**Product**

An automated pneumatic stamping press for the bench. It prints a one-line ink mark on the lids of card boxes.

**Who needs it and why**

We supply packing-bench equipment to small packers. They stamp lids by hand, and the marks come out crooked and unevenly inked.

**Business**
- 100 machines a year.
- Build cost up to €1,200; special tooling up to €2,000 in all.

**Work**
- Lid 109 × 106 × 40 mm outside, 1 mm card, open underneath. Other lids will follow.
- Mark at least 45 × 10 mm, placed within ±1 mm, freshly inked each time.
- Users change the mark without tools; allow 0.1 kg for the printing die.
- Work payload 0.5 kg.

**Performance**
- Pressing force 295 N at 0.6 MPa.
- At 0.6 MPa, transfer speed 250 mm/s and pressing speed 100 mm/s.
- Automatic cycle within 8 s, without loading.
- 500 lids a shift, in a dry room with card dust.

**Fit**
- Within 550 × 500 × 350 mm (width, depth, height).
- One person carries it: 12 kg at most.

**Supplies**
- Filtered air at 0.4 to 0.6 MPa. The line ends in a screw-on chuck for an 8V1 tank valve (ISO 4570).
- Our stock plug-top supply, 13.5 V DC, 2 A; draw about 11 W.

**Safety**
- The operator's hands are kept away from moving parts while the machine runs.
- Emergency stop to ISO 13850; its mounting stands a 250 N push.
- After a stop or a power cut, nothing moves until a new start.

## Design

**What the numbers ask for**

295 N at 0.6 MPa needs 295 / 0.6 = 492 mm² of piston, which is a 25 mm bore. At 0.4 MPa it gives 196 N. The gantry and everything under the die must carry 295 N, once on the lid and once on the ink pad. Moving the work takes far less force. So I keep the pressing path and the travelling path apart.

**Where things move**

1. **The work travels and the die stays on one axis.** One table carries the lid and, 125 mm behind it, the ink pad.
   - A travelling head would need an overhead track that holds 295 N of lift, and hoses that flex.
   - A pad that swings in under the die would have the operator load the lid under the die, in a 12 mm gap.
   - With a travelling table, no hose or lead moves at all.

2. **The stroke is 125 mm.** Half the lid (53) and half the pad shelf (20) need 73 mm. At 125 mm, the lid's rear edge stops 58 mm in front of the die holder during loading, which leaves room for a hand.

3. **The base is five 20 × 80 × 400 mm V-slot planks on two 20 × 40 feet.** A 10 mm steel plate of 400 × 400 weighs 12.6 kg, more than the whole machine may. The slots also save most of the drilled and tapped holes.

**Holding 295 N**

4. **A gantry of two posts and a 150 mm beam stands on the middle plank.** When the lid is printed, the force closes through that plank. The die axis lies 36 mm in front of the posts' rear edge, and the gusset beside each post holds 30 mm in front of it. That gusset carries 147.5 × 36 / 30 = 177 N by friction. The gusset at the beam's front, levered from the one under the beam, carries at most 147.5 × 26 / 20 = 192 N. At a coefficient of 0.15 that needs 1.3 kN of clamp; an M5 screw at 2.5 N·m gives about 2.5 kN.

5. **Wheels carry the travel and skids take the press.** Four acetal V-wheels on ball bearings run in the rails' outer slots. A profile rail with ball carriages would be more exact than ±1 mm asks, and costs more. The nest overhangs the front wheels by 64 mm. Pressed there, the front pair would carry 295 × 128 / 64 = 590 N. Two acetal skids, shimmed to 0.1 mm above the rails, land once the wheels have given by that much, and take the rest. One lies directly under the nest. Eccentric spacers on the right-hand wheels take out side play.

**Driving the table**

6. **A 20 mm bore, 125 mm stroke cylinder lies in the 40 mm tunnel between the rails.** Seals take about 30 N. Bringing 1.9 kg to 250 mm/s within 10 mm takes 6 N. The weaker, pulling side gives 106 N at 0.4 MPa. Restrictors with 0.4 mm orifices set the speed. The end-of-stroke energy is 1.9 × 0.25² / 2 = 0.06 J, taken by the cylinder's bumpers.

7. **The rod drives the table through a fork with play,** 0.4 mm along and 1 mm across. A rigid joint would make rod and wheels fight over alignment.

**Printing evenly**

8. **The stamp unit is a bought guided cylinder, 25 bore and 20 stroke.** The die hangs 12 mm above the lid, so 8 mm of stroke is spare. The type covers 480 mm², which gives 0.61 MPa at full force. A 4 mm rubber cushion evens it out.

9. **Two bars limit inking.** The die holder lands on them with the type 0.5 mm into the felt, at any air pressure. The same bars hold down felt and tray.

10. **The die's steel back sits in a pocket on two magnets** (about 15 N) and tips out by hand. A 0.1 kg die weighs 1 N.

11. **The lid slips over a 9 mm nest with 0.4 mm of play.** The nest is one plate on four screws, cut anew for each lid size.

**Keeping hands out**

12. **Two-hand start, so far without a guard door.** I had left out the door, as it has to be opened for every lid. The start buttons are sunk in the outer faces of the feet, 400 mm apart and facing away from each other. Both must close within 0.5 s and stay held.

13. **Letting go, the stop button or a power cut closes a dump valve,** which vents both cylinders. Supply to all valve coils runs through the buttons, so the controller alone can move nothing.

14. **The stop button stands beside the base on a bent 2.5 mm S355 bracket.** At its screw holes, 250 N × 34.75 mm on a net 39 × 2.5 mm section gives 214 MPa, against a yield of 355.

**Air and electrics**

15. A 0.12 l reservoir carries the tank valve and feeds the manifold; one table stroke takes 39 ml. A 6 mm tube supplies the manifold. Four 3.2 mm tubes leave its valves: two to the stamp, and two through the right rail to the shuttle.

16. The valves have 12 V coils, since the diode and button chain take over 1 V of the 13.5. The shuttle and stamp valves have low-power coils of 0.5 W: with 2.5 W ones, a second dump valve would bring the draw to 14.3 W, against about 11. An Uno-format controller costs a fraction of an industrial one. It runs above its recommended 12 V, but at 50 mA its regulator loses only 0.4 W.

**Made at 100 a year**

The tooling limit rules out die castings and injection moulds.
- Frame, rails, table, risers: sawn 6063 V-slot, drilled only for screws, fittings, start buttons, a lead and a key.
- Gussets: slices of triangular aluminium bar, counterbored.
- Carriage plate and board plate (5052), fork, die back and skid shims (stainless), board cover (acrylic), cushion and felt: laser-cut flat.
- Feet of cylinder and tank, stop bracket: S355 in its cold-forming grade, bent to 2.5 mm radius.
- Nest, pad shelf, die holder, inking stops, track ties: milled 6061.
- Pillars: turned 6061. Wheel spacers: stainless, turned, the eccentric ones milled.
- Wheels and button cups: turned acetal. Tray and skids: milled acetal.
- Coupler: turned bronze, which slides in the steel fork.
- Die: printed photopolymer, so a new mark needs only a new file.
- Relay board: etched FR4, with its parts placed and soldered.
- Bought: cylinders, valves, manifold, reservoir, fittings, bearings, switches, controller, slot nuts and screws.

**Building and servicing it**

1. Load the slot nuts into the planks; fit cups and start buttons to the feet; screw the feet under the planks.
2. Screw down the track ties. Set the reed switches on the shuttle cylinder at the bench, then mount it.
3. Press the rails against the ties, which set the gauge, and tighten their gussets. Screw in the air fittings from outside.
4. Build the table with its carriage, roll it on from the rear and set the eccentrics.
5. Drop the fork over the coupler and screw it to the table; fit ink tray, felt and inking stops.
6. Erect the gantry; mount the stamp unit and die.
7. Fit manifold, valves, reservoir, boards, stop button, tubes and leads.

For service, a key reaches the rear reed switch's band through a hole in table and carriage plate. Felt and tray come out after four screws.

**Against the brief**

The model still lacks the hood with its interlocked door, the brake, the certified safety relay and the second dump valve called for below.

- Volume: met; no process needs a larger run.
- Cost: neither the build nor the special tooling is costed yet; hood, brake and doubled stop chain must be counted in. Sawn extrusion, V-wheels, the controller and the absence of moulds serve it.
- Lid: met, for card up to 1.2 mm. Other lids take a new nest, if they clear the risers, 80 mm across, and the posts, 150 mm apart.
- Mark size: met, 51 × 12 mm.
- Position ±1 mm: to be tested. Nest ±0.2, fork ±0.2 and die pocket ±0.1 add up to ±0.5 mm; thinner card adds play.
- Fresh ink: met by the cycle; its evenness is to be tested.
- Die change: met. Die of 0.1 kg: the magnets hold its weight; their grip as it lifts off wet felt is to be tested.
- Payload 0.5 kg: met; the drive has 106 N for about 36 N.
- Force: met only as piston thrust, 491 mm² × 0.6 MPa = 295 N; the seals take about 30 N of it, so about 265 N reaches the lid. The buyer has yet to say whether the 295 N must act there; if so, the stamp cylinder needs a larger bore, and gantry and skids a new sum.
- Speeds: to be tested. Run-in seals may let the table go faster; I estimate up to 0.18 J at the bumpers, which should take about 0.27 J. No larger orifice may be fitted.
- Cycle: about 5 s planned; to be tested.
- 500 lids a shift in card dust: wheel wear to be tested, and how many lids one inking of the felt lasts.
- Size: met as modelled, 457.5 × 419 mm, and under 290 mm high with the leads over the beam. Hood and brake must stay within 550 × 500 × 350 mm.
- Mass: met as modelled, about 9 kg. Hood, brake and doubled stop chain must stay within the 3 kg left.
- Air connection: met, 8V1 valve.
- Power: 0.52 A × 13.5 V = 7 W estimated as modelled, against about 11; to be measured. A second dump coil adds 0.21 A × 13.5 V = 2.8 W and makes 9.8 W, which leaves 1.2 W for the safety relay; whether that is enough is to be checked. Most safety relays need 24 V, so a 12 V type must be found or a converter's draw counted in.
- Hands kept away: missed as a certified function. The two-hand chain has one channel and no certified safety relay. There is no guard for a second person, and the carriage plate passes the posts at 11.5 mm. A table stopped in motion coasts an estimated 5 to 40 mm. Before release, a hood with an interlocked front door must enclose the table's whole travel and the die, and the stop chain must get a certified two-channel safety relay and a doubled dump valve. How the door's switch and the second valve join that chain has to be worked out, as the relay board's coil socket has no free poles. Whether table and die stand still before a hand reaches them through the opened door is to be tested.
- Emergency stop: the mounting is met at 214 MPa; conformity to ISO 13850 is to be assessed.
- No movement before a new start: missed by a table stopped in motion; the rest is to be tested. The button chain prevents a restart, but a moving table first coasts, and only seal friction holds up the vented die. Both axes can be pushed by hand. Before release, a spring-applied brake, held off by the manifold's air and with a hand release, must be added to stop the table as the air is dumped; its place and force have to be worked out, and its stopping distance is to be tested.

design.py (build123d, millimetres) builds the pieces and their assembly, and ends with product, the parts list, where each made piece names the folder of its shop programs. Its other words: bodies: what moves as one, the first standing still; joins: how the copies of a body hold; joints: a tree, each at 0 in the pose drawn; after: joints that move first; holds_by: the pair that keeps a setting, or hand, or load; stops: copies that meet at the end of a range; couples: gears, screws, belts and cables; cables: drawn only; order: each copy with the way it comes from, and how far; show: about six seconds of the product at work; carries: the load of its use; yearly: how many are made in a year; spec: the ratings, loads, sizes and flows of such a product; drives: what moves each axis; tools: tool points with their payload. Part 1 of 3:

FILE: design.py
"""Two-axis pneumatic stamping press: a wheeled table brings an ink pad, then a box, under a guided stamp cylinder."""

from collections import namedtuple
from math import acos, atan2, cos, hypot, radians, sin, tan

from build123d import *


X, Y, Z = Vector(1, 0, 0), Vector(0, 1, 0), Vector(0, 0, 1)
SIDES = (-1, 1)
STANDING = (Align.CENTER, Align.CENTER, Align.MIN)
Drilling = namedtuple("Drilling", "at along d depth tap tap_depth", defaults=(0, 0))

# ---- Threads, fits and seals
G18 = 9.73  # major diameter of the 1/8 pipe ports (ISO 228), which take ISO 7 taper fittings
PITCH = {2: 0.4, 2.5: 0.45, 3: 0.5, 4: 0.7, 5: 0.8, 8: 1.25, G18: 0.907, 15: 1, 20: 1.5}
TAP_DRILL = {3: 2.5, 5: 4.2, 8: 6.8, G18: 8.8}
CLEAR = {2.5: 2.9, 3: 3.4, 4: 4.5, 5: 5.5}
SINK = {3: 6.9, 5: 11.4}  # countersinks for ISO 10642
SUNK = 0.1  # countersunk heads lie this far under the face
RUNNING = 0.04  # off the shaft
LEAD = 0.3  # least lead-in chamfer
THIN_GAP = 1.2  # depth of the seat for a 1.5 cord
CORNER_R, PLATE_R = 1, 3  # corners of blocks and of plates

# ---- V-slot extrusion, series 20
CELL, CORE_HOLE, PROFILE_R = 20, 4.2, 0.5
SLOT_MOUTH, SLOT_NECK, SLOT_WIDE, SLOT_FLOOR = 9.2, 6.2, 11, 5.6
LIP, SLOT_DEPTH, SLOT_LINE = 1.8, 6.1, 0.3
VOID = [(6.1, 2.8), (2.7, 6.2), (2.7, 8.2)]  # a quarter of the hollow between two cells
EDGE_BREAK = 0.3  # on the sawn ends that a hand meets; left undrawn
SLOT_SEAT_D, SLOT_SEAT = 10, 6.5  # counterbore that sinks a cap screw into a slot
GUSSET, GUSSET_LAND, GUSSET_FLOOR, GUSSET_SEAT_D = 20, 0.6, 2.4, 10.5

# ---- Base, track and gantry
BASE, PLANK, FOOT_H = 400, 80, 40
DECK = FOOT_H + CELL
FOOT_X = (BASE - CELL) / 2
PLANK_YS = [PLANK / 2 + k * PLANK for k in range(BASE // PLANK)]
FOOT_SCREW_YS = [30, 110, 190, 290, 370]
FOOT_SEAT_D, WASHER_T = 11, 1
RAIL_X, RAIL_H = 30, 40
RAIL_L = BASE  # the fork stays between the rails over its whole stroke, so it passes no edge
TIE_W, TIE_D, TIE_T, TIE_YS = 2 * RAIL_X - CELL, 28, 5, (150, 270, 350)  # both rails bear on the ties, which set the gauge to 0.02
TIE_NOTCH, TIE_NOTCH_R, TIE_PLAY = 7, 2.5, 0.3  # the middle tie's notch centres the cylinder's rear foot
NUT_BALL_D, NUT_BALL_X = 3, 5.5
TRACK_GUSSET_YS = (10, 150, 350)
POST_X, POST_Y, POST_H = 85, 200, 220
BEAM_L, BEAM_H = 2 * POST_X - CELL, 60
BEAM_FRONT, BEAM_REAR = POST_Y, POST_Y + CELL
BEAM_LOW = DECK + POST_H - BEAM_H

# ---- Stamp cylinder, a bought free-mount unit with guide rods and tool plate; z from the underside of its body
STAMP_BORE, STAMP_ROD, STAMP_STROKE = 25, 10, 20
BODY_W, BODY_D, BODY_H = 50, 32, 60
STAMP_Y = BEAM_FRONT - BODY_D / 2
GROOVE_X, GROOVE_Y, GROOVE_D, GROOVE_MOUTH = 12.5, 13.4, 4.2, 3
MOUNT_X, MOUNT_Z, MOUNT_SEAT_D, MOUNT_SEAT = 10, 10, 9.5, 7.4
CAP_SEAT_D, CAP_Z, CAP_T = 26, 52, 5.3
CLIP_GROOVE_D, CLIP_GROOVE, CLIP_T = 27.2, 1.3, 1.2  # DIN 472, 26 x 1.2
BORE_FLOOR, STAMP_BUMPER_D = 17, 16
MAGNET_Z, STAMP_PISTON_T = 45.5, 3
ROD_TIP, ROD_TIP_L = 8, 8.5
GUIDE_D, GUIDE_L, GUIDE_SUNK, GUIDES = 6, 37, 2, [(-19, -9), (-19, 9)]
STAMP_PORTS = [(0, 48), (-8, 23)]  # y and z
PORT_TAPS = [Drilling((BODY_W / 2, y, z), -X, TAP_DRILL[5], 6.5, 5, 5) for y, z in STAMP_PORTS]
PORT_WAYS = [Drilling((BODY_W / 2, y, z), -X, 1.5, 17) for y, z in STAMP_PORTS]
TOP_TAPS = [Drilling((s * 19, 0, BODY_H), -Z, TAP_DRILL[5], 6.8, 5, 5) for s in SIDES]

# ---- Tool plate and die
TOOL_LEFT, TOOL_RIGHT, TOOL_D, TOOL_T, TOOL_GAP = -24.5, 19, 28, 9, 1
CLAMP_X, CLAMP_SEAT_D, CLAMP_SEAT, SLIT = 7.5, 7.4, 5, 2
HOLDER_W, HOLDER_T = 60, 5
HOLDER_SCREWS = [(s * 14, s * 5) for s in SIDES]  # driven from below, under the die's back
DOWELS, DOWEL_D, DOWEL_L, DOWEL_PRESS = [(x, -y) for x, y in HOLDER_SCREWS], 3, 8, 0.02
DIAMOND_D, DIAMOND_L, DIAMOND_LAND, DIAMOND_WAIST = DOWEL_D - RUNNING, 4.5, 0.8, 2.2  # the second pin only clocks the holder, and lets the holes' distance stray by 0.07
TOOL_HOLE = 6  # depth of the tool plate's tapped holes and dowel holes
BACK_W, BACK_D, BACK_T, BACK_R, BACK_PLAY = 56, 18, 1, 2.5, 0.2  # the die's steel back lies in a pocket of the holder
DIE_MAGNETS, DIE_MAGNET_D, DIE_MAGNET_T, GLUE_GAP = [(s * 22, 0) for s in SIDES], 8, 2, 0.1  # about 15 N: the die tips out by hand
DIE_W, DIE_D, DIE_T, CUSHION_T = 54, 16, 3, 4
TYPE_COUNT, TYPE_PITCH, TYPE_W, TYPE_D, TYPE_H = 7, 7.5, 6, 12, 1.5  # blank type blocks
HOLDER_Z = -TOOL_GAP - TOOL_T - HOLDER_T
DIE_FACE = BEAM_LOW + HOLDER_Z - CUSHION_T - DIE_T - TYPE_H

# ---- Carriage and table
SHUTTLE_STROKE, SHUTTLE_OUT = 125, 89
WHEEL_D, WHEEL_W, WHEEL_X, WHEEL_BASE = 24, 10.2, 50, 64
WHEEL_Z = DECK + RAIL_H - CELL / 2
PRELOAD = 0.04  # by which the eccentrics press each wheel into its slot
WHEEL_TREAD = SLOT_MOUTH - 2 * (RAIL_X + CELL / 2 + WHEEL_D / 2 - WHEEL_X - PRELOAD)
BEARING_BORE, BEARING_RACE, BEARING_D, BEARING_W, SHIM = 5, 8.5, 16, 5, (8, 5.1, 1)  # 625 bearings
WHEEL_RIB_D, WHEEL_PRESS = 14, 0.08  # the rib lies trapped between the outer rings
SPACER_D, SPACER_H, SPACER_BORE, SPACER_NOSE_D, SPACER_NOSE = 10, 6, 5.1, 8, 0.8
COLLAR_D, COLLAR_H, COLLAR_PLAY, ECCENTRIC = 7.5, 2.5, 0.1, 0.5
CARRIAGE_W, CARRIAGE_D, CARRIAGE_T, CARRIAGE_Y = 127, 88, 3, 244
HUB = BEARING_W + SHIM[2] / 2
CARRIAGE_Z = WHEEL_Z + HUB + SPACER_H
AXLES = [(s * WHEEL_X, t * WHEEL_BASE / 2) for s in SIDES for t in SIDES]
COLLARS = [(x, y + ECCENTRIC) for x, y in AXLES[2:]]
CARRIAGE_SCREWS = [(s * CELL / 2, t * WHEEL_BASE / 2) for s in SIDES for t in SIDES]
SPARE_HOLES = [(s * 40, y) for s in SIDES for y in (-32, -22, 22, 32)]
TABLE_FRONT, TABLE_W = 100, 80
TABLE_L = 255
TABLE_REAR, TABLE_Z = TABLE_FRONT + TABLE_L, CARRIAGE_Z + CARRIAGE_T
TABLE_TOP = TABLE_Z + CELL
NEST_Y = STAMP_Y - (SHUTTLE_STROKE - SHUTTLE_OUT)
PAD_Y = NEST_Y + SHUTTLE_STROKE
RISER_H, CORE_TAP = 50, 14
RISER_YS = (TABLE_FRONT + GUSSET + CELL, PAD_Y)
RISER_CORES = [[(s * RAIL_X, y + t * CELL / 2) for s in SIDES for t in SIDES] for y in RISER_YS]
RISER_TOP = TABLE_TOP + RISER_H
BOX_W, BOX_D, BOX_H, BOX_WALL = 109, 106, 40, 1
NEST_T, NEST_PLAY, NEST_LEAD = 9, 0.4, 1.5  # a change part, cut for one lid; this one takes card up to 1.2 thick
NEST_W, NEST_D = (side - 2 * BOX_WALL - NEST_PLAY for side in (BOX_W, BOX_D))
WORK_TOP = RISER_TOP + NEST_T + BOX_WALL
TOUCH = DIE_FACE - WORK_TOP
SHELF_D, SHELF_T, SHELF_POCKET = 40, 8, 3
TRAY_W, TRAY_D, TRAY_T, TRAY_R, TRAY_PLAY = 74, 36, 5, 3.5, 0.3
PAD_W, PAD_T = 60, 3
PAD_D, INK_SINK = 22, 0.5  # the type sinks a sixth of the way into the felt
INK_STOP_L, INK_STOP_W, INK_STOP_Y = 36, 10, 14.5  # the holder lands on two bars, which also hold down felt and tray
INK_STOP_H = CUSHION_T + DIE_T + TYPE_H - INK_SINK
INK_STOP_HOLES, INK_STOP_SEAT_D, INK_STOP_SEAT = [(s * 10, 0) for s in SIDES], 6, 5.5
TRAY_SCREWS = [(x, s * INK_STOP_Y) for s in SIDES for x, _ in INK_STOP_HOLES]
SKID_D, SKID_T, SKID_YS = 30, 4, (NEST_Y, 304)  # they land on the rails when the die presses box or pad
SKID_SHIM = 0.4  # picked once, by a feeler gauge from the side, to leave 0.1 over the rails
FORK_W, FORK_T, FORK_SLOT, FORK_TINE = 34, 4, 13, 9

# ---- Shuttle cylinder, a bought round-body unit; the caps' z runs from their feet toward the barrel
SHUTTLE_BORE, SHUTTLE_ROD, BARREL_D, SHUTTLE_H = 20, 8, 27, 22
SHUTTLE_Z = DECK + SHUTTLE_H
TAIL_Y, HEAD_Y, CAP_L = 22, 240, 16
TAIL_GAP = 2  # the tail slides in its foot, which takes up the tolerance of the cylinder's length
BARREL_L = HEAD_Y - TAIL_Y - 2 * CAP_L
BOSS_D, BOSS_L = 15, 18
NOSE_L, NOSE_THREAD = 12, 10  # M15 x 1
SPIGOT_L, AIR_WAY_D, AIR_WAY_Z = 19.5, 11, 2
PORT_Z, PORT_FLAT = 8, 12
CAP_PORT = Drilling((PORT_FLAT, 0, PORT_Z), -X, TAP_DRILL[G18], 10, G18, 7)
HEAD_PORT_DIP = 10  # its tube passes under the wheel nuts
PISTON_L, ROD_THREAD_L = 22, 20
PISTON_Y = TAIL_Y + CAP_L + SPIGOT_L + SHUTTLE_OUT
COUPLER_D, COUPLER_L, COUPLER_NECK, COUPLER_FLATS, COUPLER_PLAY = 18, 14, 12, 16, 0.4
COUPLER_Y = TABLE_REAR + (FORK_T - COUPLER_L) / 2
SHUTTLE_ROD_L = COUPLER_Y + COUPLER_L - PISTON_Y - PISTON_L
RED_D, RED_L, RAIL_PORT_D = 13, RAIL_X + CELL / 2 - PORT_FLAT, 15  # the fittings pass through the rail, and their release collars lie in its outer face
RAIL_PORTS = [(TAIL_Y + PORT_Z, 0), (HEAD_Y - PORT_Z, HEAD_PORT_DIP)]  # y and dip
BARREL_SWITCH_YS = [PISTON_Y + PISTON_L / 2 - SHUTTLE_OUT + k * SHUTTLE_STROKE for k in (0, 1)]
BARREL_SWITCH, BARREL_SWITCH_TURN = (5, 6, 22), 135  # it lies on the barrel, low on the left
BAND_W, BAND_T, BAND_Z, BAND_SCREW_X = 6, 0.4, 8, -16.8
KEY_HOLE_D, KEY_HOLE_Y = 8, 227  # through table and carriage plate, for a key on the rear band's screw

# ---- Bent brackets
SHEET_T, BEND_R = 2.5, 2.5
SHEET_GRADE = "S355MC to EN 10149-2"
Foot = namedtuple("Foot", "width length axis hole screws")
CYLINDER_FOOT, CYLINDER_FOOT_TOP = Foot(34.5, 20, SHUTTLE_H, 15.3, 25), (18.5, 32.5)
TANK_FOOT, TANK_FOOT_R = Foot(60, 25, 25, 20.3, 40), 19.5
PANEL_W, PANEL_D, PANEL_H, PANEL_SCREWS, PANEL_LEAD_HOLE = 50, 56, 56, 30, 4.5
PANEL_SCREW_DROP, PANEL_LEAD_DROP = DECK - FOOT_H + CELL / 2, DECK - FOOT_H / 2

# ---- Buttons
BUTTON_D, BUTTON_L, BUTTON_THREAD, BUTTON_PLAY, BEZEL_D, BUTTON_NUT_T = 16, 22, 10, 0.3, 19, 4.5
STOP_Y, BUTTON_Y, STOP_KNOB_D, STOP_H = 150, 36, 40, 20  # the stop stands free beside the base's left edge, its knob above the deck (ISO 13850)
START_Y, START_KNOB_D, START_H = 80, 15, 4  # a start button is sunk in each foot rail: they face apart, with the base between them (ISO 13851)
CUP_D, CUP_BORE, CUP_L, CUP_PRESS = 23, 20, 19, 0.08
CUP_RIM_D, CUP_RIM, CUP_DEPTH, CUP_WEB = 27, 1.5, 5, 2.5

# ---- Air supply
TANK_X, TANK_Y, TANK_L, TANK_D, TANK_WALL = 160, 220, 160, 35, 1
TANK_BOSS, TANK_BOSS_L, TANK_END, TANK_PORT = 20, 15.5, 18, 10
TANK_Z = DECK + TANK_FOOT.axis
ELBOW_H, ELBOW_L, ELBOW_TURN = 17, 21, 163
MANIFOLD_X, MANIFOLD_Y, MANIFOLD_W, MANIFOLD_L, MANIFOLD_H = 106.5, 294, 47, 84, 20
LEG_W, LEG_H, GALLERY_H, GALLERY_PITCH = 3.5, 6, 12.5, 16.5
GALLERIES = (-GALLERY_PITCH, 0, GALLERY_PITCH)
WEB_X, WEB_VOID = GALLERY_PITCH / 2, [(2.1, 8.3), (1.5, 12), (1.7, 15)]
MANIFOLD_SCREWS = [(s * WEB_X, y) for y in (16, 76) for s in SIDES]
STATIONS = (41, 62)  # shuttle valve, stamp valve
VALVE_L, VALVE_W, VALVE_H = 45, 18, 22.5
VALVE_PORT_D, VALVE_SEAL_D = 4, 8  # an O-ring is sunk round each port
VALVE_SCREWS, VALVE_SEAT = [(-WEB_X, -6.2), (WEB_X, 6.2)], 2.5
WORK_PORT_X, STRAIGHT_L = 5, 14
SPOOL_D, SPOOL_H, SPOOL_STROKE, SPOOL_ROOM = 7, 12, 5, 40
VALVE_Z = DECK + MANIFOLD_H
DUMP_L, DUMP_W, DUMP_NIPPLE, DUMP_ROOM, DUMP_COIL = 32, 20, 7, 28, (20, 17, 17)  # it is screwed into the manifold's supply port
STEM_D, STEM_L = 7.7, 20  # tank valve, thread 8V1 (ISO 4570)
THROTTLE_X, THROTTLE_L = 8, 18.5
TUBE, SUPPLY_TUBE = 3.2, 6

# ---- Electrics
SUPPLY_VOLTS, DIODE_DROP = 13.5, 0.9  # the controller's polarity diode and the button chain leave 12 V of it at the valves
HOUSING_X, HOUSING_Y, HOUSING_W, HOUSING_D, HOUSING_T = -127.5, 350, 125, 80, 3
PILLARS, PILLAR_D, PILLAR_H = [(s * 58, t * 35.5) for s in SIDES for t in SIDES], 5, 20
PILLAR_TAPS = [Drilling((0, 0, 0), Z, TAP_DRILL[3], 8, 3, 6.5), Drilling((0, 0, PILLAR_H), -Z, TAP_DRILL[3], 8, 3, 6.5)]
HOUSING_SCREWS = [(s * 57.5, 0) for s in SIDES]
STANDOFF, BOARD_T, BOARD_HOLE = (4.2, 3, 7), 1.6, 3.2  # self-clinching M3 standoffs
BOARD_Z = DECK + STANDOFF[2]
BOARD_TOP = BOARD_Z + BOARD_T
UNO_X, UNO_Y, UNO_W, UNO_L = -182, 312, 53.3, 68.6  # Arduino Uno outline and holes
UNO_HOLES = [(7.6, 2.5), (35.5, 2.5), (2.5, 54.6), (50.7, 53.3)]
UNO_REST = UNO_HOLES[3]  # the signal header leaves no room for a screw head here, so the board only rests on this standoff
PinRow = namedtuple("PinRow", "x strips")  # each strip: the y of its first pin, and its poles
POWER_ROW, SIGNAL_ROW, HEADER_H = PinRow(2.5, [(5.08, 6), (22.86, 8)]), PinRow(50.7, [(5.08, 8), (26.92, 10)]), 8.5  # Arduino Uno R3 headers
SIGNAL_PLUG_ROW = PinRow(SIGNAL_ROW.x, SIGNAL_ROW.strips[1:])  # D8 to SCL; D0 to D7 lie off their grid, and stay free
PIN_PITCH, PIN_W, PIN_L, PIN_GRIP, HEADER_PLUG = 2.54, 0.65, 5.5, 0.05, (4, 3.5)  # angled plugs, whose leads leave sideways under the cover
UNO_PINS, UNO_CARD, UNO_USB, UNO_JACK = (27.5, 4), (17.5, 13), (38, 67), (7.8, 65)
RELAY_X, RELAY_Y, RELAY_W, RELAY_D = -126, 335, 53, 54
RELAY_HOLES = [(x, y) for x in (4, 48) for y in (14, 41.5)]
Socket = namedtuple("Socket", "x y poles")
SOCKET_PITCH, SOCKET_D, SOCKET_H, PLUG_OUT = 2, 7.6, 4.8, 2  # JST PH
SOCKETS = {"down": Socket(37, 0, 2), "up": Socket(45, 0, 2), "front": Socket(48.5, RELAY_D, 2), "rear": Socket(41.5, RELAY_D, 2),
           "valves": Socket(30.5, RELAY_D, 6), "buttons": Socket(14.5, RELAY_D, 7)}
SENSORS = list(SOCKETS)[:4]
LINK_SOCKETS, LINK_H = [Socket(12, 41, 2), Socket(4, 27.75, 8)], 8  # power and signals
BOARD_STANDOFFS = [(UNO_X + x, UNO_Y + y) for x, y in UNO_HOLES] + [(RELAY_X + x, RELAY_Y + y) for x, y in RELAY_HOLES]
BOARD_SCREWS = [place for place, hole in zip(BOARD_STANDOFFS, UNO_HOLES + RELAY_HOLES) if hole != UNO_REST]
SWITCH_OFFSET = 2  # each reed is slid outward, so that it closes only in the last 2 of the die's way
GROOVE_SWITCHES = [(-GROOVE_X, MAGNET_Z - TOUCH - SWITCH_OFFSET), (GROOVE_X, MAGNET_Z + SWITCH_OFFSET)]  # down and up, flush in the open front grooves
SET_SCREW, SET_SCREW_Z, SWITCH_ENDS = (2, 4), -8, (-10, 12)  # from the reed
LEAD_HOLE, GROMMET_L, WIRE, RIBBON = 4, 25, 2, 1.2
TAB_W, TAB_T, LOOP_D, LOOP_Y = 12, 2.4, 5, 6.5  # P-clips for up to four leads
LOOP_Z = (LOOP_D + TAB_T) / 2


# ---- Features that several pieces share

def at(point, up=Z, along=None):
    """The place at point whose z is up and whose x is along."""
    return Location(Plane(Vector(point), x_dir=along, z_dir=up))


def stepped(start, *steps):
    """Half section of a shaft from z = start; each step is (diameter, z where it ends)."""
    points = [(0, start)]
    for d, end in steps:
        points += [(d / 2, points[-1][1]), (d / 2, end)]
    with BuildSketch(Plane.XZ) as half:
        Polygon(*points, (0, points[-1][1]), align=None)
    return half.sketch


def bore(d, start, end):
    with Locations((0, 0, start)):
        Cylinder(d / 2, end - start, align=STANDING, mode=Mode.SUBTRACT)


def pin(d, point, along, length, mode=Mode.ADD):
    with Locations(at(point, along)):
        Cylinder(d / 2, length, align=STANDING, mode=mode)


def block(x, y, z, size, mode=Mode.ADD):
    with Locations((x, y, z)):
        Box(*size, align=STANDING, mode=mode)


def groove(inner, outer, z, width):
    with BuildSketch(Plane.XZ) as cut:
        with Locations(((inner + outer) / 4, z)):
            Rectangle((outer - inner) / 2, width)
    revolve(cut.sketch, Axis.Z, mode=Mode.SUBTRACT)


def rims(piece, *places):
    """The round edges of these (diameter, z)."""
    return [e for e in piece.edges().filter_by(GeomType.CIRCLE) if any(abs(2 * e.radius - d) < 0.01 and abs(e.arc_center.Z - z) < 0.01 for d, z in places)]


def drill(*holes):
    for hole in holes:
        points = [(hole.tap / 2, 0), (hole.tap / 2, hole.tap_depth), (hole.d / 2, hole.tap_depth)] if hole.tap else [(hole.d / 2, 0)]
        with BuildSketch(Plane(at(hole.at, hole.along) * Plane.XZ.location)) as half:
            Polygon((0, 0), *points, (hole.d / 2, hole.depth), (0, hole.depth + 0.3 * hole.d), align=None)
        revolve(half.sketch, Axis(hole.at, hole.along), mode=Mode.SUBTRACT)


def ring(outer, inner, height, edge=0):
    with BuildPart() as piece:
        Cylinder(outer / 2, height, align=STANDING)
        bore(inner, 0, height)
        if edge:
            chamfer(piece.edges().filter_by(GeomType.CIRCLE), edge)
    return piece.part


def slab(width, depth, height, radius, holes=(), d=0):
    with BuildPart() as piece:
        with BuildSketch():
            RectangleRounded(width, depth, radius)
            if holes:
                with Locations(*holes):
                    Circle(d / 2, mode=Mode.SUBTRACT)
        extrude(amount=height)
    return piece.part


# ---- Extrusions

def v_slot(cells, plane=Plane.XY):
    """Section of a V-slot extrusion, its cells in a row along x."""
    top = CELL / 2
    floor = top - SLOT_DEPTH
    flank = [(SLOT_LINE, floor), (SLOT_FLOOR / 2, floor), (SLOT_WIDE / 2, floor + (SLOT_WIDE - SLOT_FLOOR) / 2), (SLOT_WIDE / 2, top - LIP),
             (SLOT_NECK / 2, top - LIP), (SLOT_NECK / 2, top - (SLOT_MOUTH - SLOT_NECK) / 2), (SLOT_MOUTH / 2, top)]
    slot = [(0, floor - SLOT_LINE), *flank, *[(-x, y) for x, y in reversed(flank)]]
    upper = VOID + [(-x, y) for x, y in reversed(VOID)]
    middles = [(k - (cells - 1) / 2) * CELL for k in range(cells)]
    with BuildSketch(plane) as section:
        RectangleRounded(cells * CELL, CELL, PROFILE_R)
        with Locations(*[Pos(x, 0) * Rot(Z=turn) for x in middles for turn in (0, 180)], Pos(middles[0], 0) * Rot(Z=90), Pos(middles[-1], 0) * Rot(Z=-90)):
            Polygon(*slot, align=None, mode=Mode.SUBTRACT)
        with GridLocations(CELL, 0, cells, 1):
            Circle(CORE_HOLE / 2, mode=Mode.SUBTRACT)
        with GridLocations(CELL, 0, cells - 1, 1):
            Polygon(*upper, *[(-x, -y) for x, y in upper], align=None, mode=Mode.SUBTRACT)
    return section.sketch


ON_EDGE = Plane((0, 0, CELL), x_dir=Z, z_dir=Y)


def make_base_plank():
    with BuildPart() as plank:
        extrude(v_slot(4, Plane.YZ.offset(-BASE / 2)), BASE)
    return plank.part


def make_foot_rail():
    with BuildPart() as rail:
        extrude(v_slot(2, ON_EDGE), BASE)
        with Locations(*[at((0, y, 0), -Z) for y in FOOT_SCREW_YS]):
            CounterBoreHole(CLEAR[5] / 2, FOOT_SEAT_D / 2, SLOT_SEAT, FOOT_H)
        for d, y in ((CUP_D, START_Y), (LEAD_HOLE, STOP_Y)):
            pin(d, (-CELL / 2, y, FOOT_H / 2), X, CELL, Mode.SUBTRACT)
    return rail.part


def make_track_rail():
    with BuildPart() as rail:
        extrude(v_slot(2, ON_EDGE), RAIL_L)
    return rail.part


def make_ported_rail():
    with BuildPart() as rail:
        extrude(v_slot(2, ON_EDGE), RAIL_L)
        for y, dip in RAIL_PORTS:
            pin(RAIL_PORT_D, (-RAIL_X, y, SHUTTLE_H), X.rotate(Axis.Y, dip), RAIL_X + CELL, Mode.SUBTRACT)
    return rail.part


def make_track_tie():
    with BuildPart() as tie:
        add(slab(TIE_W, TIE_D, TIE_T, CORNER_R, [(0, 0)], CLEAR[5]))
        with BuildSketch():
            with Locations((0, -TIE_D / 2)):
                RectangleRounded(CYLINDER_FOOT.width + TIE_PLAY, 2 * TIE_NOTCH, TIE_NOTCH_R)
        extrude(amount=TIE_T, mode=Mode.SUBTRACT)
    return tie.part


def make_post():
    with BuildPart() as post:
        extrude(v_slot(2), POST_H)
    return post.part


def make_crossbeam():
    with BuildPart() as beam:
        extrude(v_slot(3, Plane((-BEAM_L / 2, 0, BEAM_H / 2), x_dir=Z, z_dir=X)), BEAM_L)
    return beam.part


def make_table():
    with BuildPart() as table:
        extrude(v_slot(4, Plane((0, 0, CELL / 2), x_dir=X, z_dir=Y)), TABLE_L)
        with Locations(*[at((x, y - TABLE_FRONT, 0), -Z) for cores in RISER_CORES for x, y in cores]):
            CounterBoreHole(CLEAR[5] / 2, SLOT_SEAT_D / 2, SLOT_SEAT, CELL)
        for s in SIDES:
            pin(5, (s * CELL / 2, TABLE_L, CELL / 2), -Y, CORE_TAP, Mode.SUBTRACT)
        pin(KEY_HOLE_D, (BAND_SCREW_X, KEY_HOLE_Y - TABLE_FRONT, 0), Z, CELL, Mode.SUBTRACT)
    return table.part


def make_riser():
    with BuildPart() as riser:
        extrude(v_slot(2), RISER_H)
        with GridLocations(CELL, 0, 2, 1):
            bore(5, 0, CORE_TAP)
            bore(5, RISER_H - CORE_TAP, RISER_H)
    return riser.part


def gusset_section():
    with BuildSketch(Plane.XZ) as section:
        Polygon((0, 0), (GUSSET, 0), (GUSSET, GUSSET_LAND), (GUSSET_LAND, GUSSET), (0, GUSSET), align=None)
    return section.sketch


def make_gusset():
    with BuildPart() as gusset:
        extrude(gusset_section(), GUSSET / 2, both=True)
        for leg, up in ((X, Z), (Z, X)):
            pin(CLEAR[5], leg * CELL / 2, up, GUSSET_FLOOR, Mode.SUBTRACT)
            pin(GUSSET_SEAT_D, leg * CELL / 2 + up * GUSSET_FLOOR, up, GUSSET, Mode.SUBTRACT)
    return gusset.part


# ---- Bought stamp cylinder; its seals, wiper, wear band, bushes, magnet and bumpers are left undrawn

def stamp_section():
    with BuildSketch() as section:
        RectangleRounded(BODY_W, BODY_D, PROFILE_R)
        with GridLocations(2 * GROOVE_X, 2 * GROOVE_Y, 2, 2):
            Circle(GROOVE_D / 2, mode=Mode.SUBTRACT)
        with GridLocations(2 * GROOVE_X, BODY_D, 2, 2):
            Rectangle(GROOVE_MOUTH, BODY_D - 2 * GROOVE_Y, mode=Mode.SUBTRACT)
    return section.sketch


def make_stamp_body():
    with BuildPart() as body:
        extrude(stamp_section(), BODY_H)
        revolve(stepped(0, (STAMP_ROD, BORE_FLOOR), (STAMP_BORE, CAP_Z), (CAP_SEAT_D, BODY_H)), Axis.Z, mode=Mode.SUBTRACT)
        groove(STAMP_BORE, CLIP_GROOVE_D, CAP_Z + CAP_T + CLIP_GROOVE / 2, CLIP_GROOVE)
        with Locations(*GUIDES):
            bore(GUIDE_D, 0, GUIDE_L)
        chamfer(rims(body, (CAP_SEAT_D, BODY_H)), LEAD)
        with Locations(*[at((s * MOUNT_X, -BODY_D / 2, MOUNT_Z), -Y) for s in SIDES]):
            CounterBoreHole(CLEAR[5] / 2, MOUNT_SEAT_D / 2, MOUNT_SEAT, BODY_D)
        drill(*PORT_TAPS, *PORT_WAYS, *TOP_TAPS)
    return body.part


def make_end_cap():
    with BuildPart() as cap:
        Cylinder(CAP_SEAT_D / 2, CAP_T, align=STANDING)
        chamfer(rims(cap, (CAP_SEAT_D, CAP_T)), LEAD)
    return cap.part


def make_guide_rod():
    with BuildPart() as rod:
        revolve(stepped(0, (GUIDE_D, GUIDE_SUNK), (GUIDE_D - RUNNING, GUIDE_L)), Axis.Z)
    return rod.part


def make_stamp_rod():
    with BuildPart() as rod:
        revolve(stepped(-TOOL_GAP - ROD_TIP_L, (ROD_TIP, -TOOL_GAP), (STAMP_ROD - RUNNING, BORE_FLOOR + STAMP_STROKE), (STAMP_BUMPER_D, MAGNET_Z - STAMP_PISTON_T / 2),
                        (STAMP_BORE - RUNNING, MAGNET_Z + STAMP_PISTON_T / 2), (STAMP_BUMPER_D, CAP_Z)), Axis.Z)
    return rod.part


def make_tool_plate():
    with BuildPart() as plate:
        with BuildSketch():
            with Locations(((TOOL_LEFT + TOOL_RIGHT) / 2, 0)):
                RectangleRounded(TOOL_RIGHT - TOOL_LEFT, TOOL_D, CORNER_R)
            Circle(ROD_TIP / 2, mode=Mode.SUBTRACT)
            Rectangle(TOOL_RIGHT, SLIT, align=(Align.MIN, Align.CENTER), mode=Mode.SUBTRACT)
        extrude(amount=TOOL_T)
        with Locations(*GUIDES):
            bore(GUIDE_D, TOOL_T - GUIDE_SUNK, TOOL_T)
        with Locations(*HOLDER_SCREWS):
            bore(3, 0, TOOL_HOLE)
        with Locations(*DOWELS):
            bore(DOWEL_D, 0, TOOL_HOLE)
        for d, depth in ((CLAMP_SEAT_D, CLAMP_SEAT), (CLEAR[4], TOOL_D / 2), (4, TOOL_D)):
            pin(d, (CLAMP_X, -TOOL_D / 2, TOOL_T / 2), Y, depth, Mode.SUBTRACT)
    return plate.part


# ---- Die

def make_die_holder():
    with BuildPart() as holder:
        add(slab(HOLDER_W, TOOL_D, HOLDER_T, CORNER_R, DOWELS, DOWEL_D - DOWEL_PRESS))
        with BuildSketch():
            RectangleRounded(BACK_W + BACK_PLAY, BACK_D + BACK_PLAY, BACK_R)
        extrude(amount=BACK_T, mode=Mode.SUBTRACT)
        chamfer(holder.faces().sort_by(Axis.Z)[0].inner_wires()[0].edges() + rims(holder, (DOWEL_D - DOWEL_PRESS, HOLDER_T)), LEAD)
        with Locations(*DIE_MAGNETS):
            bore(DIE_MAGNET_D + GLUE_GAP, 0, BACK_T + DIE_MAGNET_T + GLUE_GAP)
        with Locations(*[at((x, y, BACK_T), -Z) for x, y in HOLDER_SCREWS]):
            CounterSinkHole(CLEAR[3] / 2, SINK[3] / 2, counter_sink_angle=90)
    return holder.part


def make_die_back():
    return slab(BACK_W, BACK_D, BACK_T, BACK_R)


def make_die_cushion():
    """Solid rubber of 40 Shore A: the full 295 N on the box squeezes it by about 0.2."""
    return slab(DIE_W, DIE_D, CUSHION_T, CORNER_R)


def make_die():
    """A photopolymer die, its back on z = 0."""
    with BuildPart() as die:
        with BuildSketch():
            RectangleRounded(DIE_W, DIE_D, CORNER_R)
        extrude(amount=DIE_T)
        with BuildSketch(Plane.XY.offset(DIE_T)):
            with GridLocations(TYPE_PITCH, 0, TYPE_COUNT, 1):
                RectangleRounded(TYPE_W, TYPE_D, 2)
        extrude(amount=TYPE_H)
    return die.part


# ---- Carriage

def make_carriage_plate():
    with BuildPart() as plate:
        with BuildSketch():
            RectangleRounded(CARRIAGE_W, CARRIAGE_D, PLATE_R)
            for d, places in ((SPACER_BORE, AXLES[:2] + SPARE_HOLES), (COLLAR_D, COLLARS), (CLEAR[5], CARRIAGE_SCREWS), (KEY_HOLE_D, [(BAND_SCREW_X, KEY_HOLE_Y - CARRIAGE_Y)])):
                with Locations(*places):
                    Circle(d / 2, mode=Mode.SUBTRACT)
        extrude(amount=CARRIAGE_T)
        chamfer(rims(plate, (COLLAR_D, 0)), LEAD)
    return plate.part


def make_wheel():
    with BuildPart() as wheel:
        side, rib, seat = WHEEL_W / 2, SHIM[2] / 2, BEARING_D - WHEEL_PRESS
        revolve(stepped(-side, (WHEEL_D, side)), Axis.Z)
        chamfer(rims(wheel, (WHEEL_D, -side), (WHEEL_D, side)), (WHEEL_W - WHEEL_TREAD) / 2)
        revolve(stepped(-side, (seat, -rib), (WHEEL_RIB_D, rib), (seat, side)), Axis.Z, mode=Mode.SUBTRACT)
        chamfer(rims(wheel, (seat, -side), (seat, side)), LEAD)
    return wheel.part


def make_wheel_spacer():
    with BuildPart() as spacer:
        revolve(stepped(0, (SPACER_NOSE_D, SPACER_NOSE), (SPACER_D, SPACER_H)), Axis.Z)
        bore(SPACER_BORE, 0, SPACER_H)
        chamfer(rims(spacer, (SPACER_D, SPACER_H), (SPACER_BORE, SPACER_H)), LEAD)
    return spacer.part


def make_eccentric_spacer():
    """The axle is its z axis; collar and hexagon stand off it."""
    with BuildPart() as spacer:
        Cylinder(SPACER_NOSE_D / 2, SPACER_NOSE, align=STANDING)
        with BuildSketch(Plane.XY.offset(SPACER_NOSE)):
            with Locations((0, ECCENTRIC)):
                RegularPolygon(SPACER_D / 2, 6, major_radius=False, rotation=30)
        extrude(amount=SPACER_H - SPACER_NOSE)
        pin(COLLAR_D - COLLAR_PLAY, (0, ECCENTRIC, SPACER_H), Z, COLLAR_H)
        bore(SPACER_BORE, 0, SPACER_H + COLLAR_H)
    return spacer.part


def skid_plate(thickness):
    return slab(TABLE_W, SKID_D, thickness, PLATE_R, [(s * CELL / 2, 0) for s in SIDES], CLEAR[5])


def make_skid():
    return skid_plate(SKID_T)


def make_skid_shim():
    return skid_plate(SKID_SHIM)


def make_nest():
    with BuildPart() as nest:
        with BuildSketch():
            RectangleRounded(NEST_W, NEST_D, PLATE_R)
        extrude(amount=NEST_T)
        chamfer(nest.edges().group_by(Axis.Z)[-1], NEST_LEAD)
        with Locations(*[(x, y - NEST_Y, NEST_T) for x, y in RISER_CORES[0]]):
            CounterSinkHole(CLEAR[5] / 2, SINK[5] / 2, counter_sink_angle=90)
    return nest.part


def make_pad_shelf():
    with BuildPart() as shelf:
        with BuildSketch():
            RectangleRounded(TABLE_W, SHELF_D, CORNER_R)
        extrude(amount=SHELF_T)
        with BuildSketch(Plane.XY.offset(SHELF_T)):
            RectangleRounded(TRAY_W + TRAY_PLAY, TRAY_D + TRAY_PLAY, TRAY_R)
        extrude(amount=-SHELF_POCKET, mode=Mode.SUBTRACT)
        chamfer(shelf.faces().sort_by(Axis.Z)[-1].inner_wires()[0].edges(), LEAD)
        with Locations(*[(x, y - PAD_Y, SHELF_T - SHELF_POCKET) for x, y in RISER_CORES[1]]):
            CounterSinkHole(CLEAR[5] / 2, SINK[5] / 2, counter_sink_angle=90)
        with Locations(*TRAY_SCREWS):
            bore(3, 0, SHELF_T)
    return shelf.part


def make_ink_tray():
    with BuildPart() as tray:
        with BuildSketch():
            RectangleRounded(TRAY_W, TRAY_D, TRAY_R)
        extrude(amount=TRAY_T)
        with BuildSketch(Plane.XY.offset(TRAY_T)):
            RectangleRounded(PAD_W + TRAY_PLAY, PAD_D + TRAY_PLAY, TRAY_R)
        extrude(amount=-PAD_T, mode=Mode.SUBTRACT)
        chamfer(tray.faces().sort_by(Axis.Z)[-1].inner_wires()[0].edges(), LEAD)
        with Locations(*TRAY_SCREWS):
            bore(CLEAR[3], 0, TRAY_T)
    return tray.part


def make_ink_pad():
    return slab(PAD_W, PAD_D, PAD_T, TRAY_R)


def make_inking_stop():
    with BuildPart() as stop:
        add(slab(INK_STOP_L, INK_STOP_W, INK_STOP_H, CORNER_R))
        with Locations(*[(x, y, INK_STOP_H) for x, y in INK_STOP_HOLES]):
            CounterBoreHole(CLEAR[3] / 2, INK_STOP_SEAT_D / 2, INK_STOP_SEAT)
    return stop.part


def make_drive_fork():
    """The rod's axis is its origin."""
    with BuildPart() as fork:
        with BuildSketch() as plate:
            with Locations((0, -FORK_TINE)):
                RectangleRounded(FORK_W, TABLE_TOP - SHUTTLE_Z + FORK_TINE, PLATE_R, align=(Align.CENTER, Align.MIN))
                SlotCenterToCenter(2 * FORK_TINE, FORK_SLOT, rotation=90, mode=Mode.SUBTRACT)
            chamfer([v for v in plate.vertices().group_by(Axis.Y)[0] if abs(v.X) < FORK_SLOT], 1)
            with Locations(*[(s * CELL / 2, TABLE_Z + CELL / 2 - SHUTTLE_Z) for s in SIDES]):
                Circle(CLEAR[5] / 2, mode=Mode.SUBTRACT)
        extrude(amount=FORK_T)
    return fork.part


def make_coupler():
    with BuildPart() as coupler:
        revolve(stepped(0, (COUPLER_D, COUPLER_L)), Axis.Z)
        groove(COUPLER_NECK, COUPLER_D + 1, COUPLER_L / 2, FORK_T + COUPLER_PLAY)
        bore(SHUTTLE_ROD, 0, COUPLER_L)
        chamfer(rims(coupler, (COUPLER_D, 0), (COUPLER_D, COUPLER_L)), 2 * LEAD)
        for s in SIDES:
            block(0, s * COUPLER_D / 2, COUPLER_L / 2, (COUPLER_D, COUPLER_D - COUPLER_FLATS, COUPLER_L), Mode.SUBTRACT)
    return coupler.part


# ---- Bought shuttle cylinder; its seals, wiper, wear band, bush, magnet and bumpers are left undrawn

def make_barrel():
    return ring(BARREL_D, SHUTTLE_BORE, BARREL_L, LEAD)


def cap_blank(boss_l):
    with BuildPart() as cap:
        end = CAP_L + SPIGOT_L
        revolve(stepped(-boss_l, (BOSS_D, 0), (BARREL_D, CAP_L), (SHUTTLE_BORE, end)), Axis.Z)
        chamfer(rims(cap, (BOSS_D, -boss_l), (BARREL_D, 0)), 2 * LEAD)
        bore(AIR_WAY_D, AIR_WAY_Z, end)
        block(BARREL_D / 2, 0, 0, (BARREL_D - 2 * PORT_FLAT, BARREL_D, CAP_L), Mode.SUBTRACT)
        drill(CAP_PORT)
    return cap.part


def make_tail_cap():
    return cap_blank(BOSS_L)


def make_head_cap():
    with BuildPart() as cap:
        add(cap_blank(NOSE_L))
        bore(SHUTTLE_ROD, -NOSE_L, AIR_WAY_Z)
    return cap.part


def make_shuttle_rod():
    with BuildPart() as rod:
        revolve(stepped(-PISTON_L, (SHUTTLE_BORE - RUNNING, 0), (SHUTTLE_ROD - RUNNING, SHUTTLE_ROD_L - ROD_THREAD_L), (SHUTTLE_ROD, SHUTTLE_ROD_L)), Axis.Z)
        chamfer(rims(rod, (SHUTTLE_ROD, SHUTTLE_ROD_L)), 0.8)
    return rod.part


# ---- Bent brackets, button cups and the board housing

def angle_section(length, height):
    """A sheet bent square: its heel is the origin, one leg runs along +y and one along +z."""
    with BuildSketch(Plane.YZ) as section:
        Polygon((0, 0), (length, 0), (length, SHEET_T), (SHEET_T, SHEET_T), (SHEET_T, height), (0, height), align=None)
        fillet(section.vertices().sort_by_distance((SHEET_T, SHEET_T))[0], BEND_R)
        fillet(section.vertices().sort_by_distance((0, 0))[0], BEND_R + SHEET_T)
    return section.sketch


def foot_outline(foot, shoulder, crown=0):
    """The upright of a foot: it narrows from the bend to the shoulder (x, z), and may end in a round crown."""
    side = [(foot.width / 2, 0), (foot.width / 2, SHEET_T + BEND_R), shoulder]
    with BuildSketch(Plane.XZ) as outline:
        Polygon(*side, *[(-x, z) for x, z in reversed(side)], align=None)
        with Locations((0, foot.axis)):
            if crown:
                Circle(crown)
            Circle(foot.hole / 2, mode=Mode.SUBTRACT)
    return outline.sketch


def bent_foot(foot, outline):
    with BuildPart() as bracket:
        extrude(angle_section(foot.length, 2 * foot.axis), foot.width, both=True)
        extrude(outline, foot.length, dir=Y, mode=Mode.INTERSECT)
        with Locations(*[(s * foot.screws / 2, CELL / 2) for s in SIDES]):
            bore(CLEAR[5], 0, SHEET_T)
    return bracket.part


def cylinder_foot_outline():
    return foot_outline(CYLINDER_FOOT, (CYLINDER_FOOT_TOP[0] / 2, CYLINDER_FOOT_TOP[1]))


def make_cylinder_foot():
    return bent_foot(CYLINDER_FOOT, cylinder_foot_outline())


def tank_foot_outline():
    across, down = TANK_FOOT.width / 2, SHEET_T + BEND_R - TANK_FOOT.axis
    tangent = atan2(down, across) + acos(TANK_FOOT_R / hypot(across, down))
    return foot_outline(TANK_FOOT, (TANK_FOOT_R * cos(tangent), TANK_FOOT.axis + TANK_FOOT_R * sin(tangent)), TANK_FOOT_R)


def make_tank_foot():
    return bent_foot(TANK_FOOT, tank_foot_outline())


def make_button_panel():
    with BuildPart() as panel:
        extrude(angle_section(PANEL_D, PANEL_H), PANEL_W / 2, both=True)
        pin(BUTTON_D + BUTTON_PLAY, (0, BUTTON_Y, 0), Z, SHEET_T, Mode.SUBTRACT)
        for s in SIDES:
            pin(CLEAR[5], (s * PANEL_SCREWS / 2, 0, PANEL_SCREW_DROP), Y, SHEET_T, Mode.SUBTRACT)
        pin(PANEL_LEAD_HOLE, (0, 0, PANEL_LEAD_DROP), Y, SHEET_T, Mode.SUBTRACT)
        fillet(panel.edges().filter_by(Axis.Z).group_by(Axis.Y)[-1] + panel.edges().filter_by(Axis.Y).group_by(Axis.Z)[-1], PLATE_R)
    return panel.part


def make_button_cup():
    """It lines the hole in the foot rail, whose outer face is z = 0, and shrouds the start button."""
    with BuildPart() as cup:
        revolve(stepped(-CUP_L, (CUP_D + CUP_PRESS, 0), (CUP_RIM_D, CUP_RIM)), Axis.Z)
        revolve(stepped(-CUP_L, (CUP_BORE, -CUP_DEPTH - CUP_WEB), (BUTTON_D + BUTTON_PLAY, -CUP_DEPTH), (CUP_BORE, CUP_RIM)), Axis.Z, mode=Mode.SUBTRACT)
        chamfer(rims(cup, (CUP_D + CUP_PRESS, -CUP_L), (CUP_RIM_D, CUP_RIM), (CUP_BORE, CUP_RIM)), 2 * LEAD)
    return cup.part


def make_board_plate():
    with BuildPart() as plate:
        add(slab(HOUSING_W, HOUSING_D, HOUSING_T, CORNER_R, HOUSING_SCREWS, CLEAR[5]))
        with Locations(*[at((x, y, 0), -Z) for x, y in PILLARS]):
            CounterSinkHole(CLEAR[3] / 2, SINK[3] / 2, counter_sink_angle=90)
        with Locations(*[(x - HOUSING_X, y - HOUSING_Y) for x, y in BOARD_STANDOFFS]):
            bore(STANDOFF[0], 0, HOUSING_T)
    return plate.part


def make_board_cover():
    return slab(HOUSING_W, HOUSING_D, HOUSING_T, CORNER_R, PILLARS, CLEAR[3])


def make_pillar():
    with BuildPart() as pillar:
        revolve(stepped(0, (PILLAR_D, PILLAR_H)), Axis.Z)
        chamfer(rims(pillar, (PILLAR_D, 0), (PILLAR_D, PILLAR_H)), 0.2)
        drill(*PILLAR_TAPS)
    return pillar.part


def make_relay_board():
    return slab(RELAY_W, RELAY_D, BOARD_T, CORNER_R, [(x - RELAY_W / 2, y - RELAY_D / 2) for x, y in RELAY_HOLES], BOARD_HOLE)


# ---- Bought fasteners, bearings and seals

def hexagon(flats, start, end, mode=Mode.ADD):
    with BuildSketch(Plane.XY.offset(start)) as section:
        RegularPolygon(flats / 2, 6, major_radius=False)
    extrude(section.sketch, end - start, mode=mode)


def make_cap_screw(d, length):
    head, key = {2.5: (4.5, 2), 3: (5.5, 2.5), 4: (7, 3), 5: (8.5, 4)}[d]
    with BuildPart() as screw:
        revolve(stepped(-length, (d, 0), (head, d)), Axis.Z)
        chamfer(rims(screw, (d, -length), (head, d)), d / 10)
        hexagon(key, 0.45 * d, d, Mode.SUBTRACT)
    return screw.part


def make_button_screw(d, length):
    head, height, key = {4: (7.6, 2.2, 2.5), 5: (9.5, 2.75, 3)}[d]
    with BuildPart() as screw:
        with BuildSketch(Plane.XZ):
            with BuildLine():
                Polyline((0.4 * d, height), (0, height), (0, -length), (0.4 * d, -length), (d / 2, d / 10 - length), (d / 2, 0), (head / 2, 0), (head / 2, 0.4))
                RadiusArc((head / 2, 0.4), (0.4 * d, height), -d)
            make_face()
        revolve(axis=Axis.Z)
        hexagon(key, 0.4 * height, height, Mode.SUBTRACT)
    return screw.part


def make_sunk_screw(d, length):
    head, key = 2.24 * d, {3: 2, 5: 3}[d]
    with BuildPart() as screw:
        with BuildSketch(Plane.XZ):
            Polygon((0, -length), (0.4 * d, -length), (d / 2, d / 10 - length), (d / 2, (d - head) / 2), (head / 2, 0), (0, 0), align=None)
        revolve(axis=Axis.Z)
        hexagon(key, -0.44 * d, 0, Mode.SUBTRACT)
    return screw.part


def make_set_screw(d, length):
    with BuildPart() as screw:
        revolve(stepped(-length, (d, 0)), Axis.Z)
        chamfer(rims(screw, (d, -length)), 0.3 * d)
        hexagon(0.45 * d, -0.6 * d, 0, Mode.SUBTRACT)
    return screw.part


def make_plain_pin(d, length, edge):
    with BuildPart() as piece:
        Cylinder(d / 2, length, align=STANDING)
        chamfer(rims(piece, (d, 0), (d, length)), edge)
    return piece.part


def make_diamond_pin():
    """Round press shank on z = 0; the head bears on two lands, toward +y and -y, and is relieved along x."""
    shank = DOWEL_L - DIAMOND_L
    with BuildPart() as piece:
        revolve(stepped(0, (DOWEL_D, shank), (DIAMOND_D, DOWEL_L)), Axis.Z)
        chamfer(rims(piece, (DOWEL_D, 0), (DIAMOND_D, DOWEL_L)), LEAD)
        land_y = DIAMOND_D / 2 * sin(acos(DIAMOND_LAND / DIAMOND_D))
        with BuildSketch(Plane.XY.offset(shank)):
            with PolarLocations(0, 2):
                Polygon((DIAMOND_WAIST / 2, 0), (DIAMOND_LAND / 2, -land_y), (DOWEL_D, -land_y), (DOWEL_D, land_y), (DIAMOND_LAND / 2, land_y), align=None)
        extrude(amount=DIAMOND_L, mode=Mode.SUBTRACT)
    return piece.part


def make_nut(d, flats, height):
    with BuildPart() as nut:
        Cylinder(0.6 * flats, height, align=STANDING)
        chamfer(nut.edges().filter_by(GeomType.CIRCLE), 0.11 * flats)
        hexagon(flats, 0, height, Mode.INTERSECT)
        bore(d, 0, height)
    return nut.part


def make_slot_nut(d):
    """Spring-ball nut for series 20, which stays where it is pushed; z = 0 is the extrusion's face and x runs along the slot."""
    side = [(3, -5.2), (5, -3.2), (5, -LIP), (2.9, -LIP), (2.9, -0.8)]
    with BuildPart() as nut:
        with BuildSketch(Plane.YZ.offset(-5)):
            Polygon(*side, *[(-y, z) for y, z in reversed(side)], align=None)
        extrude(amount=13, dir=X)
        with Locations((NUT_BALL_X, 0, NUT_BALL_D / 2 - SLOT_DEPTH)):
            Sphere(NUT_BALL_D / 2)
        bore(d, -SLOT_DEPTH, 0)
    return nut.part


def make_o_ring(inner, cord):
    with BuildPart() as seal:
        Torus((inner + cord) / 2, cord / 2)
    return seal.part


def make_circlip():
    with BuildPart() as clip:
        with BuildSketch():
            Circle(CLIP_GROOVE_D / 2)
            with Locations((0, -0.5)):
                Circle(11.3, mode=Mode.SUBTRACT)
            Polygon((0, 0), (-8, -16), (8, -16), align=None, mode=Mode.SUBTRACT)
            with PolarLocations(10.9, 2, -122, 128):
                Circle(2)
                Circle(1, mode=Mode.SUBTRACT)
        extrude(amount=CLIP_T)
    return clip.part

# ---- Bought air parts; fittings seat on z = 0 with their thread below

def make_reservoir():
    with BuildPart() as tank:
        revolve(stepped(-TANK_BOSS_L, (TANK_BOSS, 0), (TANK_D, TANK_L), (TANK_BOSS, TANK_L + TANK_BOSS_L)), Axis.Z)
        chamfer(rims(tank, (TANK_BOSS, -TANK_BOSS_L), (TANK_D, 0), (TANK_D, TANK_L), (TANK_BOSS, TANK_L + TANK_BOSS_L)), 0.8)
        revolve(stepped(3, (TANK_BOSS, TANK_END), (TANK_D - 2 * TANK_WALL, TANK_L - TANK_END), (TANK_BOSS, TANK_L - 3)), Axis.Z, mode=Mode.SUBTRACT)
        for z in (TANK_END, TANK_L - TANK_END):  # seams of the end caps
            groove(TANK_D - 0.6, TANK_D + 1, z, 1)
        for z in (TANK_PORT, TANK_L - TANK_PORT):
            pin(13, (0, -TANK_D / 2, z), Y, 3)
            pin(G18, (0, -TANK_D / 2, z), Y, TANK_D / 2, Mode.SUBTRACT)
    return tank.part


def make_inlet_valve():
    """The chuck of the air line screws on and presses the core's pin. The core is drawn open"""
    with BuildPart() as inlet:
        revolve(stepped(-5, (G18, 0), (STEM_D, STEM_L)), Axis.Z)
        chamfer(rims(inlet, (STEM_D, STEM_L)), 0.5)
        hexagon(10.5, 0, 2)
        bore(5, -5, STEM_L)
        block(0, 0, STEM_L - 6, (6, 2, 3))
        pin(1.8, (0, 0, STEM_L), -Z, STEM_L)
    return inlet.part


def make_elbow():
    with BuildPart() as elbow:
        with BuildLine(Plane.XZ) as way:
            FilletPolyline((0, 0), (0, ELBOW_H), (ELBOW_L, ELBOW_H), radius=5)
        with BuildSketch():
            Circle(4.8)
        sweep(path=way.line)
        pin(G18, (0, 0, -5), Z, 5)
        hexagon(11, 0, 4)
        pin(12.5, (6, 0, ELBOW_H), X, ELBOW_L - 8.5)
        pin(12, (ELBOW_L, 0, ELBOW_H), -X, 1.5)
        with BuildSketch():
            Circle(2)
        sweep(path=way.line, mode=Mode.SUBTRACT)
        bore(4, -5, 0)
        pin(SUPPLY_TUBE, (ELBOW_L, 0, ELBOW_H), -X, 13, Mode.SUBTRACT)
    return elbow.part


def make_silencer():
    with BuildPart() as silencer:
        revolve(stepped(-5, (G18, 0), (10, 14)), Axis.Z)
        fillet(rims(silencer, (10, 14)), 3.5)
        hexagon(11, 0, 3)
        bore(5, -5, 11)
    return silencer.part


def make_gallery_plug():
    with BuildPart() as plug:
        revolve(stepped(-5, (G18, 0), (11, 1.5)), Axis.Z)
        block(0, 0, 1.5, (5, 5, 4))
    return plug.part


def make_valve_fitting():
    with BuildPart() as fitting:
        revolve(stepped(-3.5, (5, 0), (9, STRAIGHT_L - 2)), Axis.Z)
        chamfer(rims(fitting, (9, STRAIGHT_L - 2)), 0.6)
        revolve(stepped(-3.5, (2.2, 2), (TUBE, 8), (5, STRAIGHT_L)), Axis.Z, mode=Mode.SUBTRACT)
    return fitting.part


def make_supply_fitting():
    with BuildPart() as fitting:
        revolve(stepped(-5, (G18, 0), (11.5, STRAIGHT_L - 2), (10, STRAIGHT_L)), Axis.Z)
        hexagon(12, 0, 6)
        revolve(stepped(-5, (4, 0), (SUPPLY_TUBE, STRAIGHT_L)), Axis.Z, mode=Mode.SUBTRACT)
    return fitting.part


def make_release_sleeve():
    with BuildPart() as sleeve:
        revolve(stepped(8, (5, STRAIGHT_L - 1.5), (8, STRAIGHT_L)), Axis.Z)
        bore(TUBE, 0, STRAIGHT_L)
    return sleeve.part


def make_shuttle_fitting():
    with BuildPart() as fitting:
        revolve(stepped(-5, (G18, 0), (RED_D, RED_L - 2), (8, RED_L)), Axis.Z)
        fillet(rims(fitting, (RED_D, 0), (RED_D, RED_L - 2)), 1)
        revolve(stepped(-5, (2.2, RED_L - 12), (TUBE, RED_L)), Axis.Z, mode=Mode.SUBTRACT)
        hexagon(2.5, RED_L - 16, RED_L - 12, Mode.SUBTRACT)  # a key turns it from outside the rail
    return fitting.part


def make_flow_control():
    with BuildPart() as control:
        revolve(stepped(-3.5, (5, 0), (9, 12), (5.5, 14.5), (2.5, 16.3), (8, 17.8), (2.5, 20), (5, 24.5)), Axis.Z)
        pin(7, (0, 0, THROTTLE_X), X, THROTTLE_L)
        pin(8.5, (6, 0, THROTTLE_X), X, THROTTLE_L - 7.7)
        pin(8, (THROTTLE_L, 0, THROTTLE_X), -X, 1)
        bore(2.2, -3.5, THROTTLE_X + 2)
        pin(2, (0, 0, THROTTLE_X), X, THROTTLE_L, Mode.SUBTRACT)
        pin(TUBE, (THROTTLE_L, 0, THROTTLE_X), -X, 11, Mode.SUBTRACT)
    return control.part


def manifold_section():
    with BuildSketch(Plane.XZ) as section:
        Rectangle(MANIFOLD_W, MANIFOLD_H, align=(Align.CENTER, Align.MIN))
        Rectangle(MANIFOLD_W - 2 * LEG_W, LEG_H, align=(Align.CENTER, Align.MIN), mode=Mode.SUBTRACT)
        fillet(section.vertices(), PROFILE_R)
        with Locations(*[(x, GALLERY_H) for x in GALLERIES]):
            Circle(TAP_DRILL[G18] / 2, mode=Mode.SUBTRACT)
        with Locations((-WEB_X, 0), (WEB_X, 0)):
            Polygon(*WEB_VOID, *[(-x, z) for x, z in reversed(WEB_VOID)], align=None, mode=Mode.SUBTRACT)
    return section.sketch


def make_manifold():
    with BuildPart() as manifold:
        extrude(manifold_section(), MANIFOLD_L, dir=Y)
        for x in GALLERIES:
            pin(G18, (x, 0, GALLERY_H), Y, CAP_PORT.tap_depth, Mode.SUBTRACT)
            pin(G18, (x, MANIFOLD_L, GALLERY_H), -Y, CAP_PORT.tap_depth, Mode.SUBTRACT)
        with Locations(*[(x, y) for x in GALLERIES for y in STATIONS]):
            bore(VALVE_PORT_D, GALLERY_H, MANIFOLD_H)
            bore(VALVE_SEAL_D, MANIFOLD_H - THIN_GAP, MANIFOLD_H)
        with Locations(*[(x, y + station) for x, y in VALVE_SCREWS for station in STATIONS]):
            bore(2.5, GALLERY_H, MANIFOLD_H)
        with Locations(*MANIFOLD_SCREWS):
            bore(CLEAR[4], 0, MANIFOLD_H)
    return manifold.part


def make_valve_body():
    with BuildPart() as valve:
        block(0, 0, 0, (VALVE_L, VALVE_W, VALVE_H))
        block(VALVE_L / 2, 0, VALVE_H - 4.5, (20, VALVE_W, 5), Mode.SUBTRACT)  # the end cover is lower
        fillet(valve.edges().filter_by(Axis.X).group_by(Axis.Z)[1], 3)
        for x in (-9.5, 9, 12.3):  # seams between the blocks
            for s in SIDES:
                block(x, s * VALVE_W / 2, 0, (0.6, 1.2, VALVE_H), Mode.SUBTRACT)
        with Locations(*[(x, s * VALVE_W / 2, z) for x in (-7.5, 14.5) for z in (3, 6.5) for s in SIDES]):  # latch windows
            Box(2.5, 1.2, 0.8, mode=Mode.SUBTRACT)
        with Locations(Pos(4.5, -VALVE_W / 2, VALVE_H - 3) * Rot(Y=45)):  # slanted edge of the port block
            Box(9, 0.6, 0.8, mode=Mode.SUBTRACT)
        pin(4, (11.7, 0, VALVE_H - 5), Z, 6)  # manual override
        pin(SPOOL_D, (-SPOOL_ROOM / 2, 0, SPOOL_H), X, SPOOL_ROOM, Mode.SUBTRACT)
        bore(2.5, 0, SPOOL_H)
        for s in SIDES:
            with Locations((s * WORK_PORT_X, 0)):
                bore(2.5, SPOOL_H, VALVE_H)
                bore(5, VALVE_H - 5, VALVE_H)
            pin(2.5, (s * 2 * WORK_PORT_X, 0, SPOOL_H), -Z, SPOOL_H - 4, Mode.SUBTRACT)
            pin(2.5, (s * GALLERY_PITCH, 0, 0), Z, 4, Mode.SUBTRACT)
            block(s * (WORK_PORT_X + WEB_X), 0, 3, (10, 3, 3), Mode.SUBTRACT)
        with Locations(*[(x, y, VALVE_H) for x, y in VALVE_SCREWS]):
            CounterBoreHole(CLEAR[2.5] / 2, 2.4, VALVE_SEAT)
    return valve.part
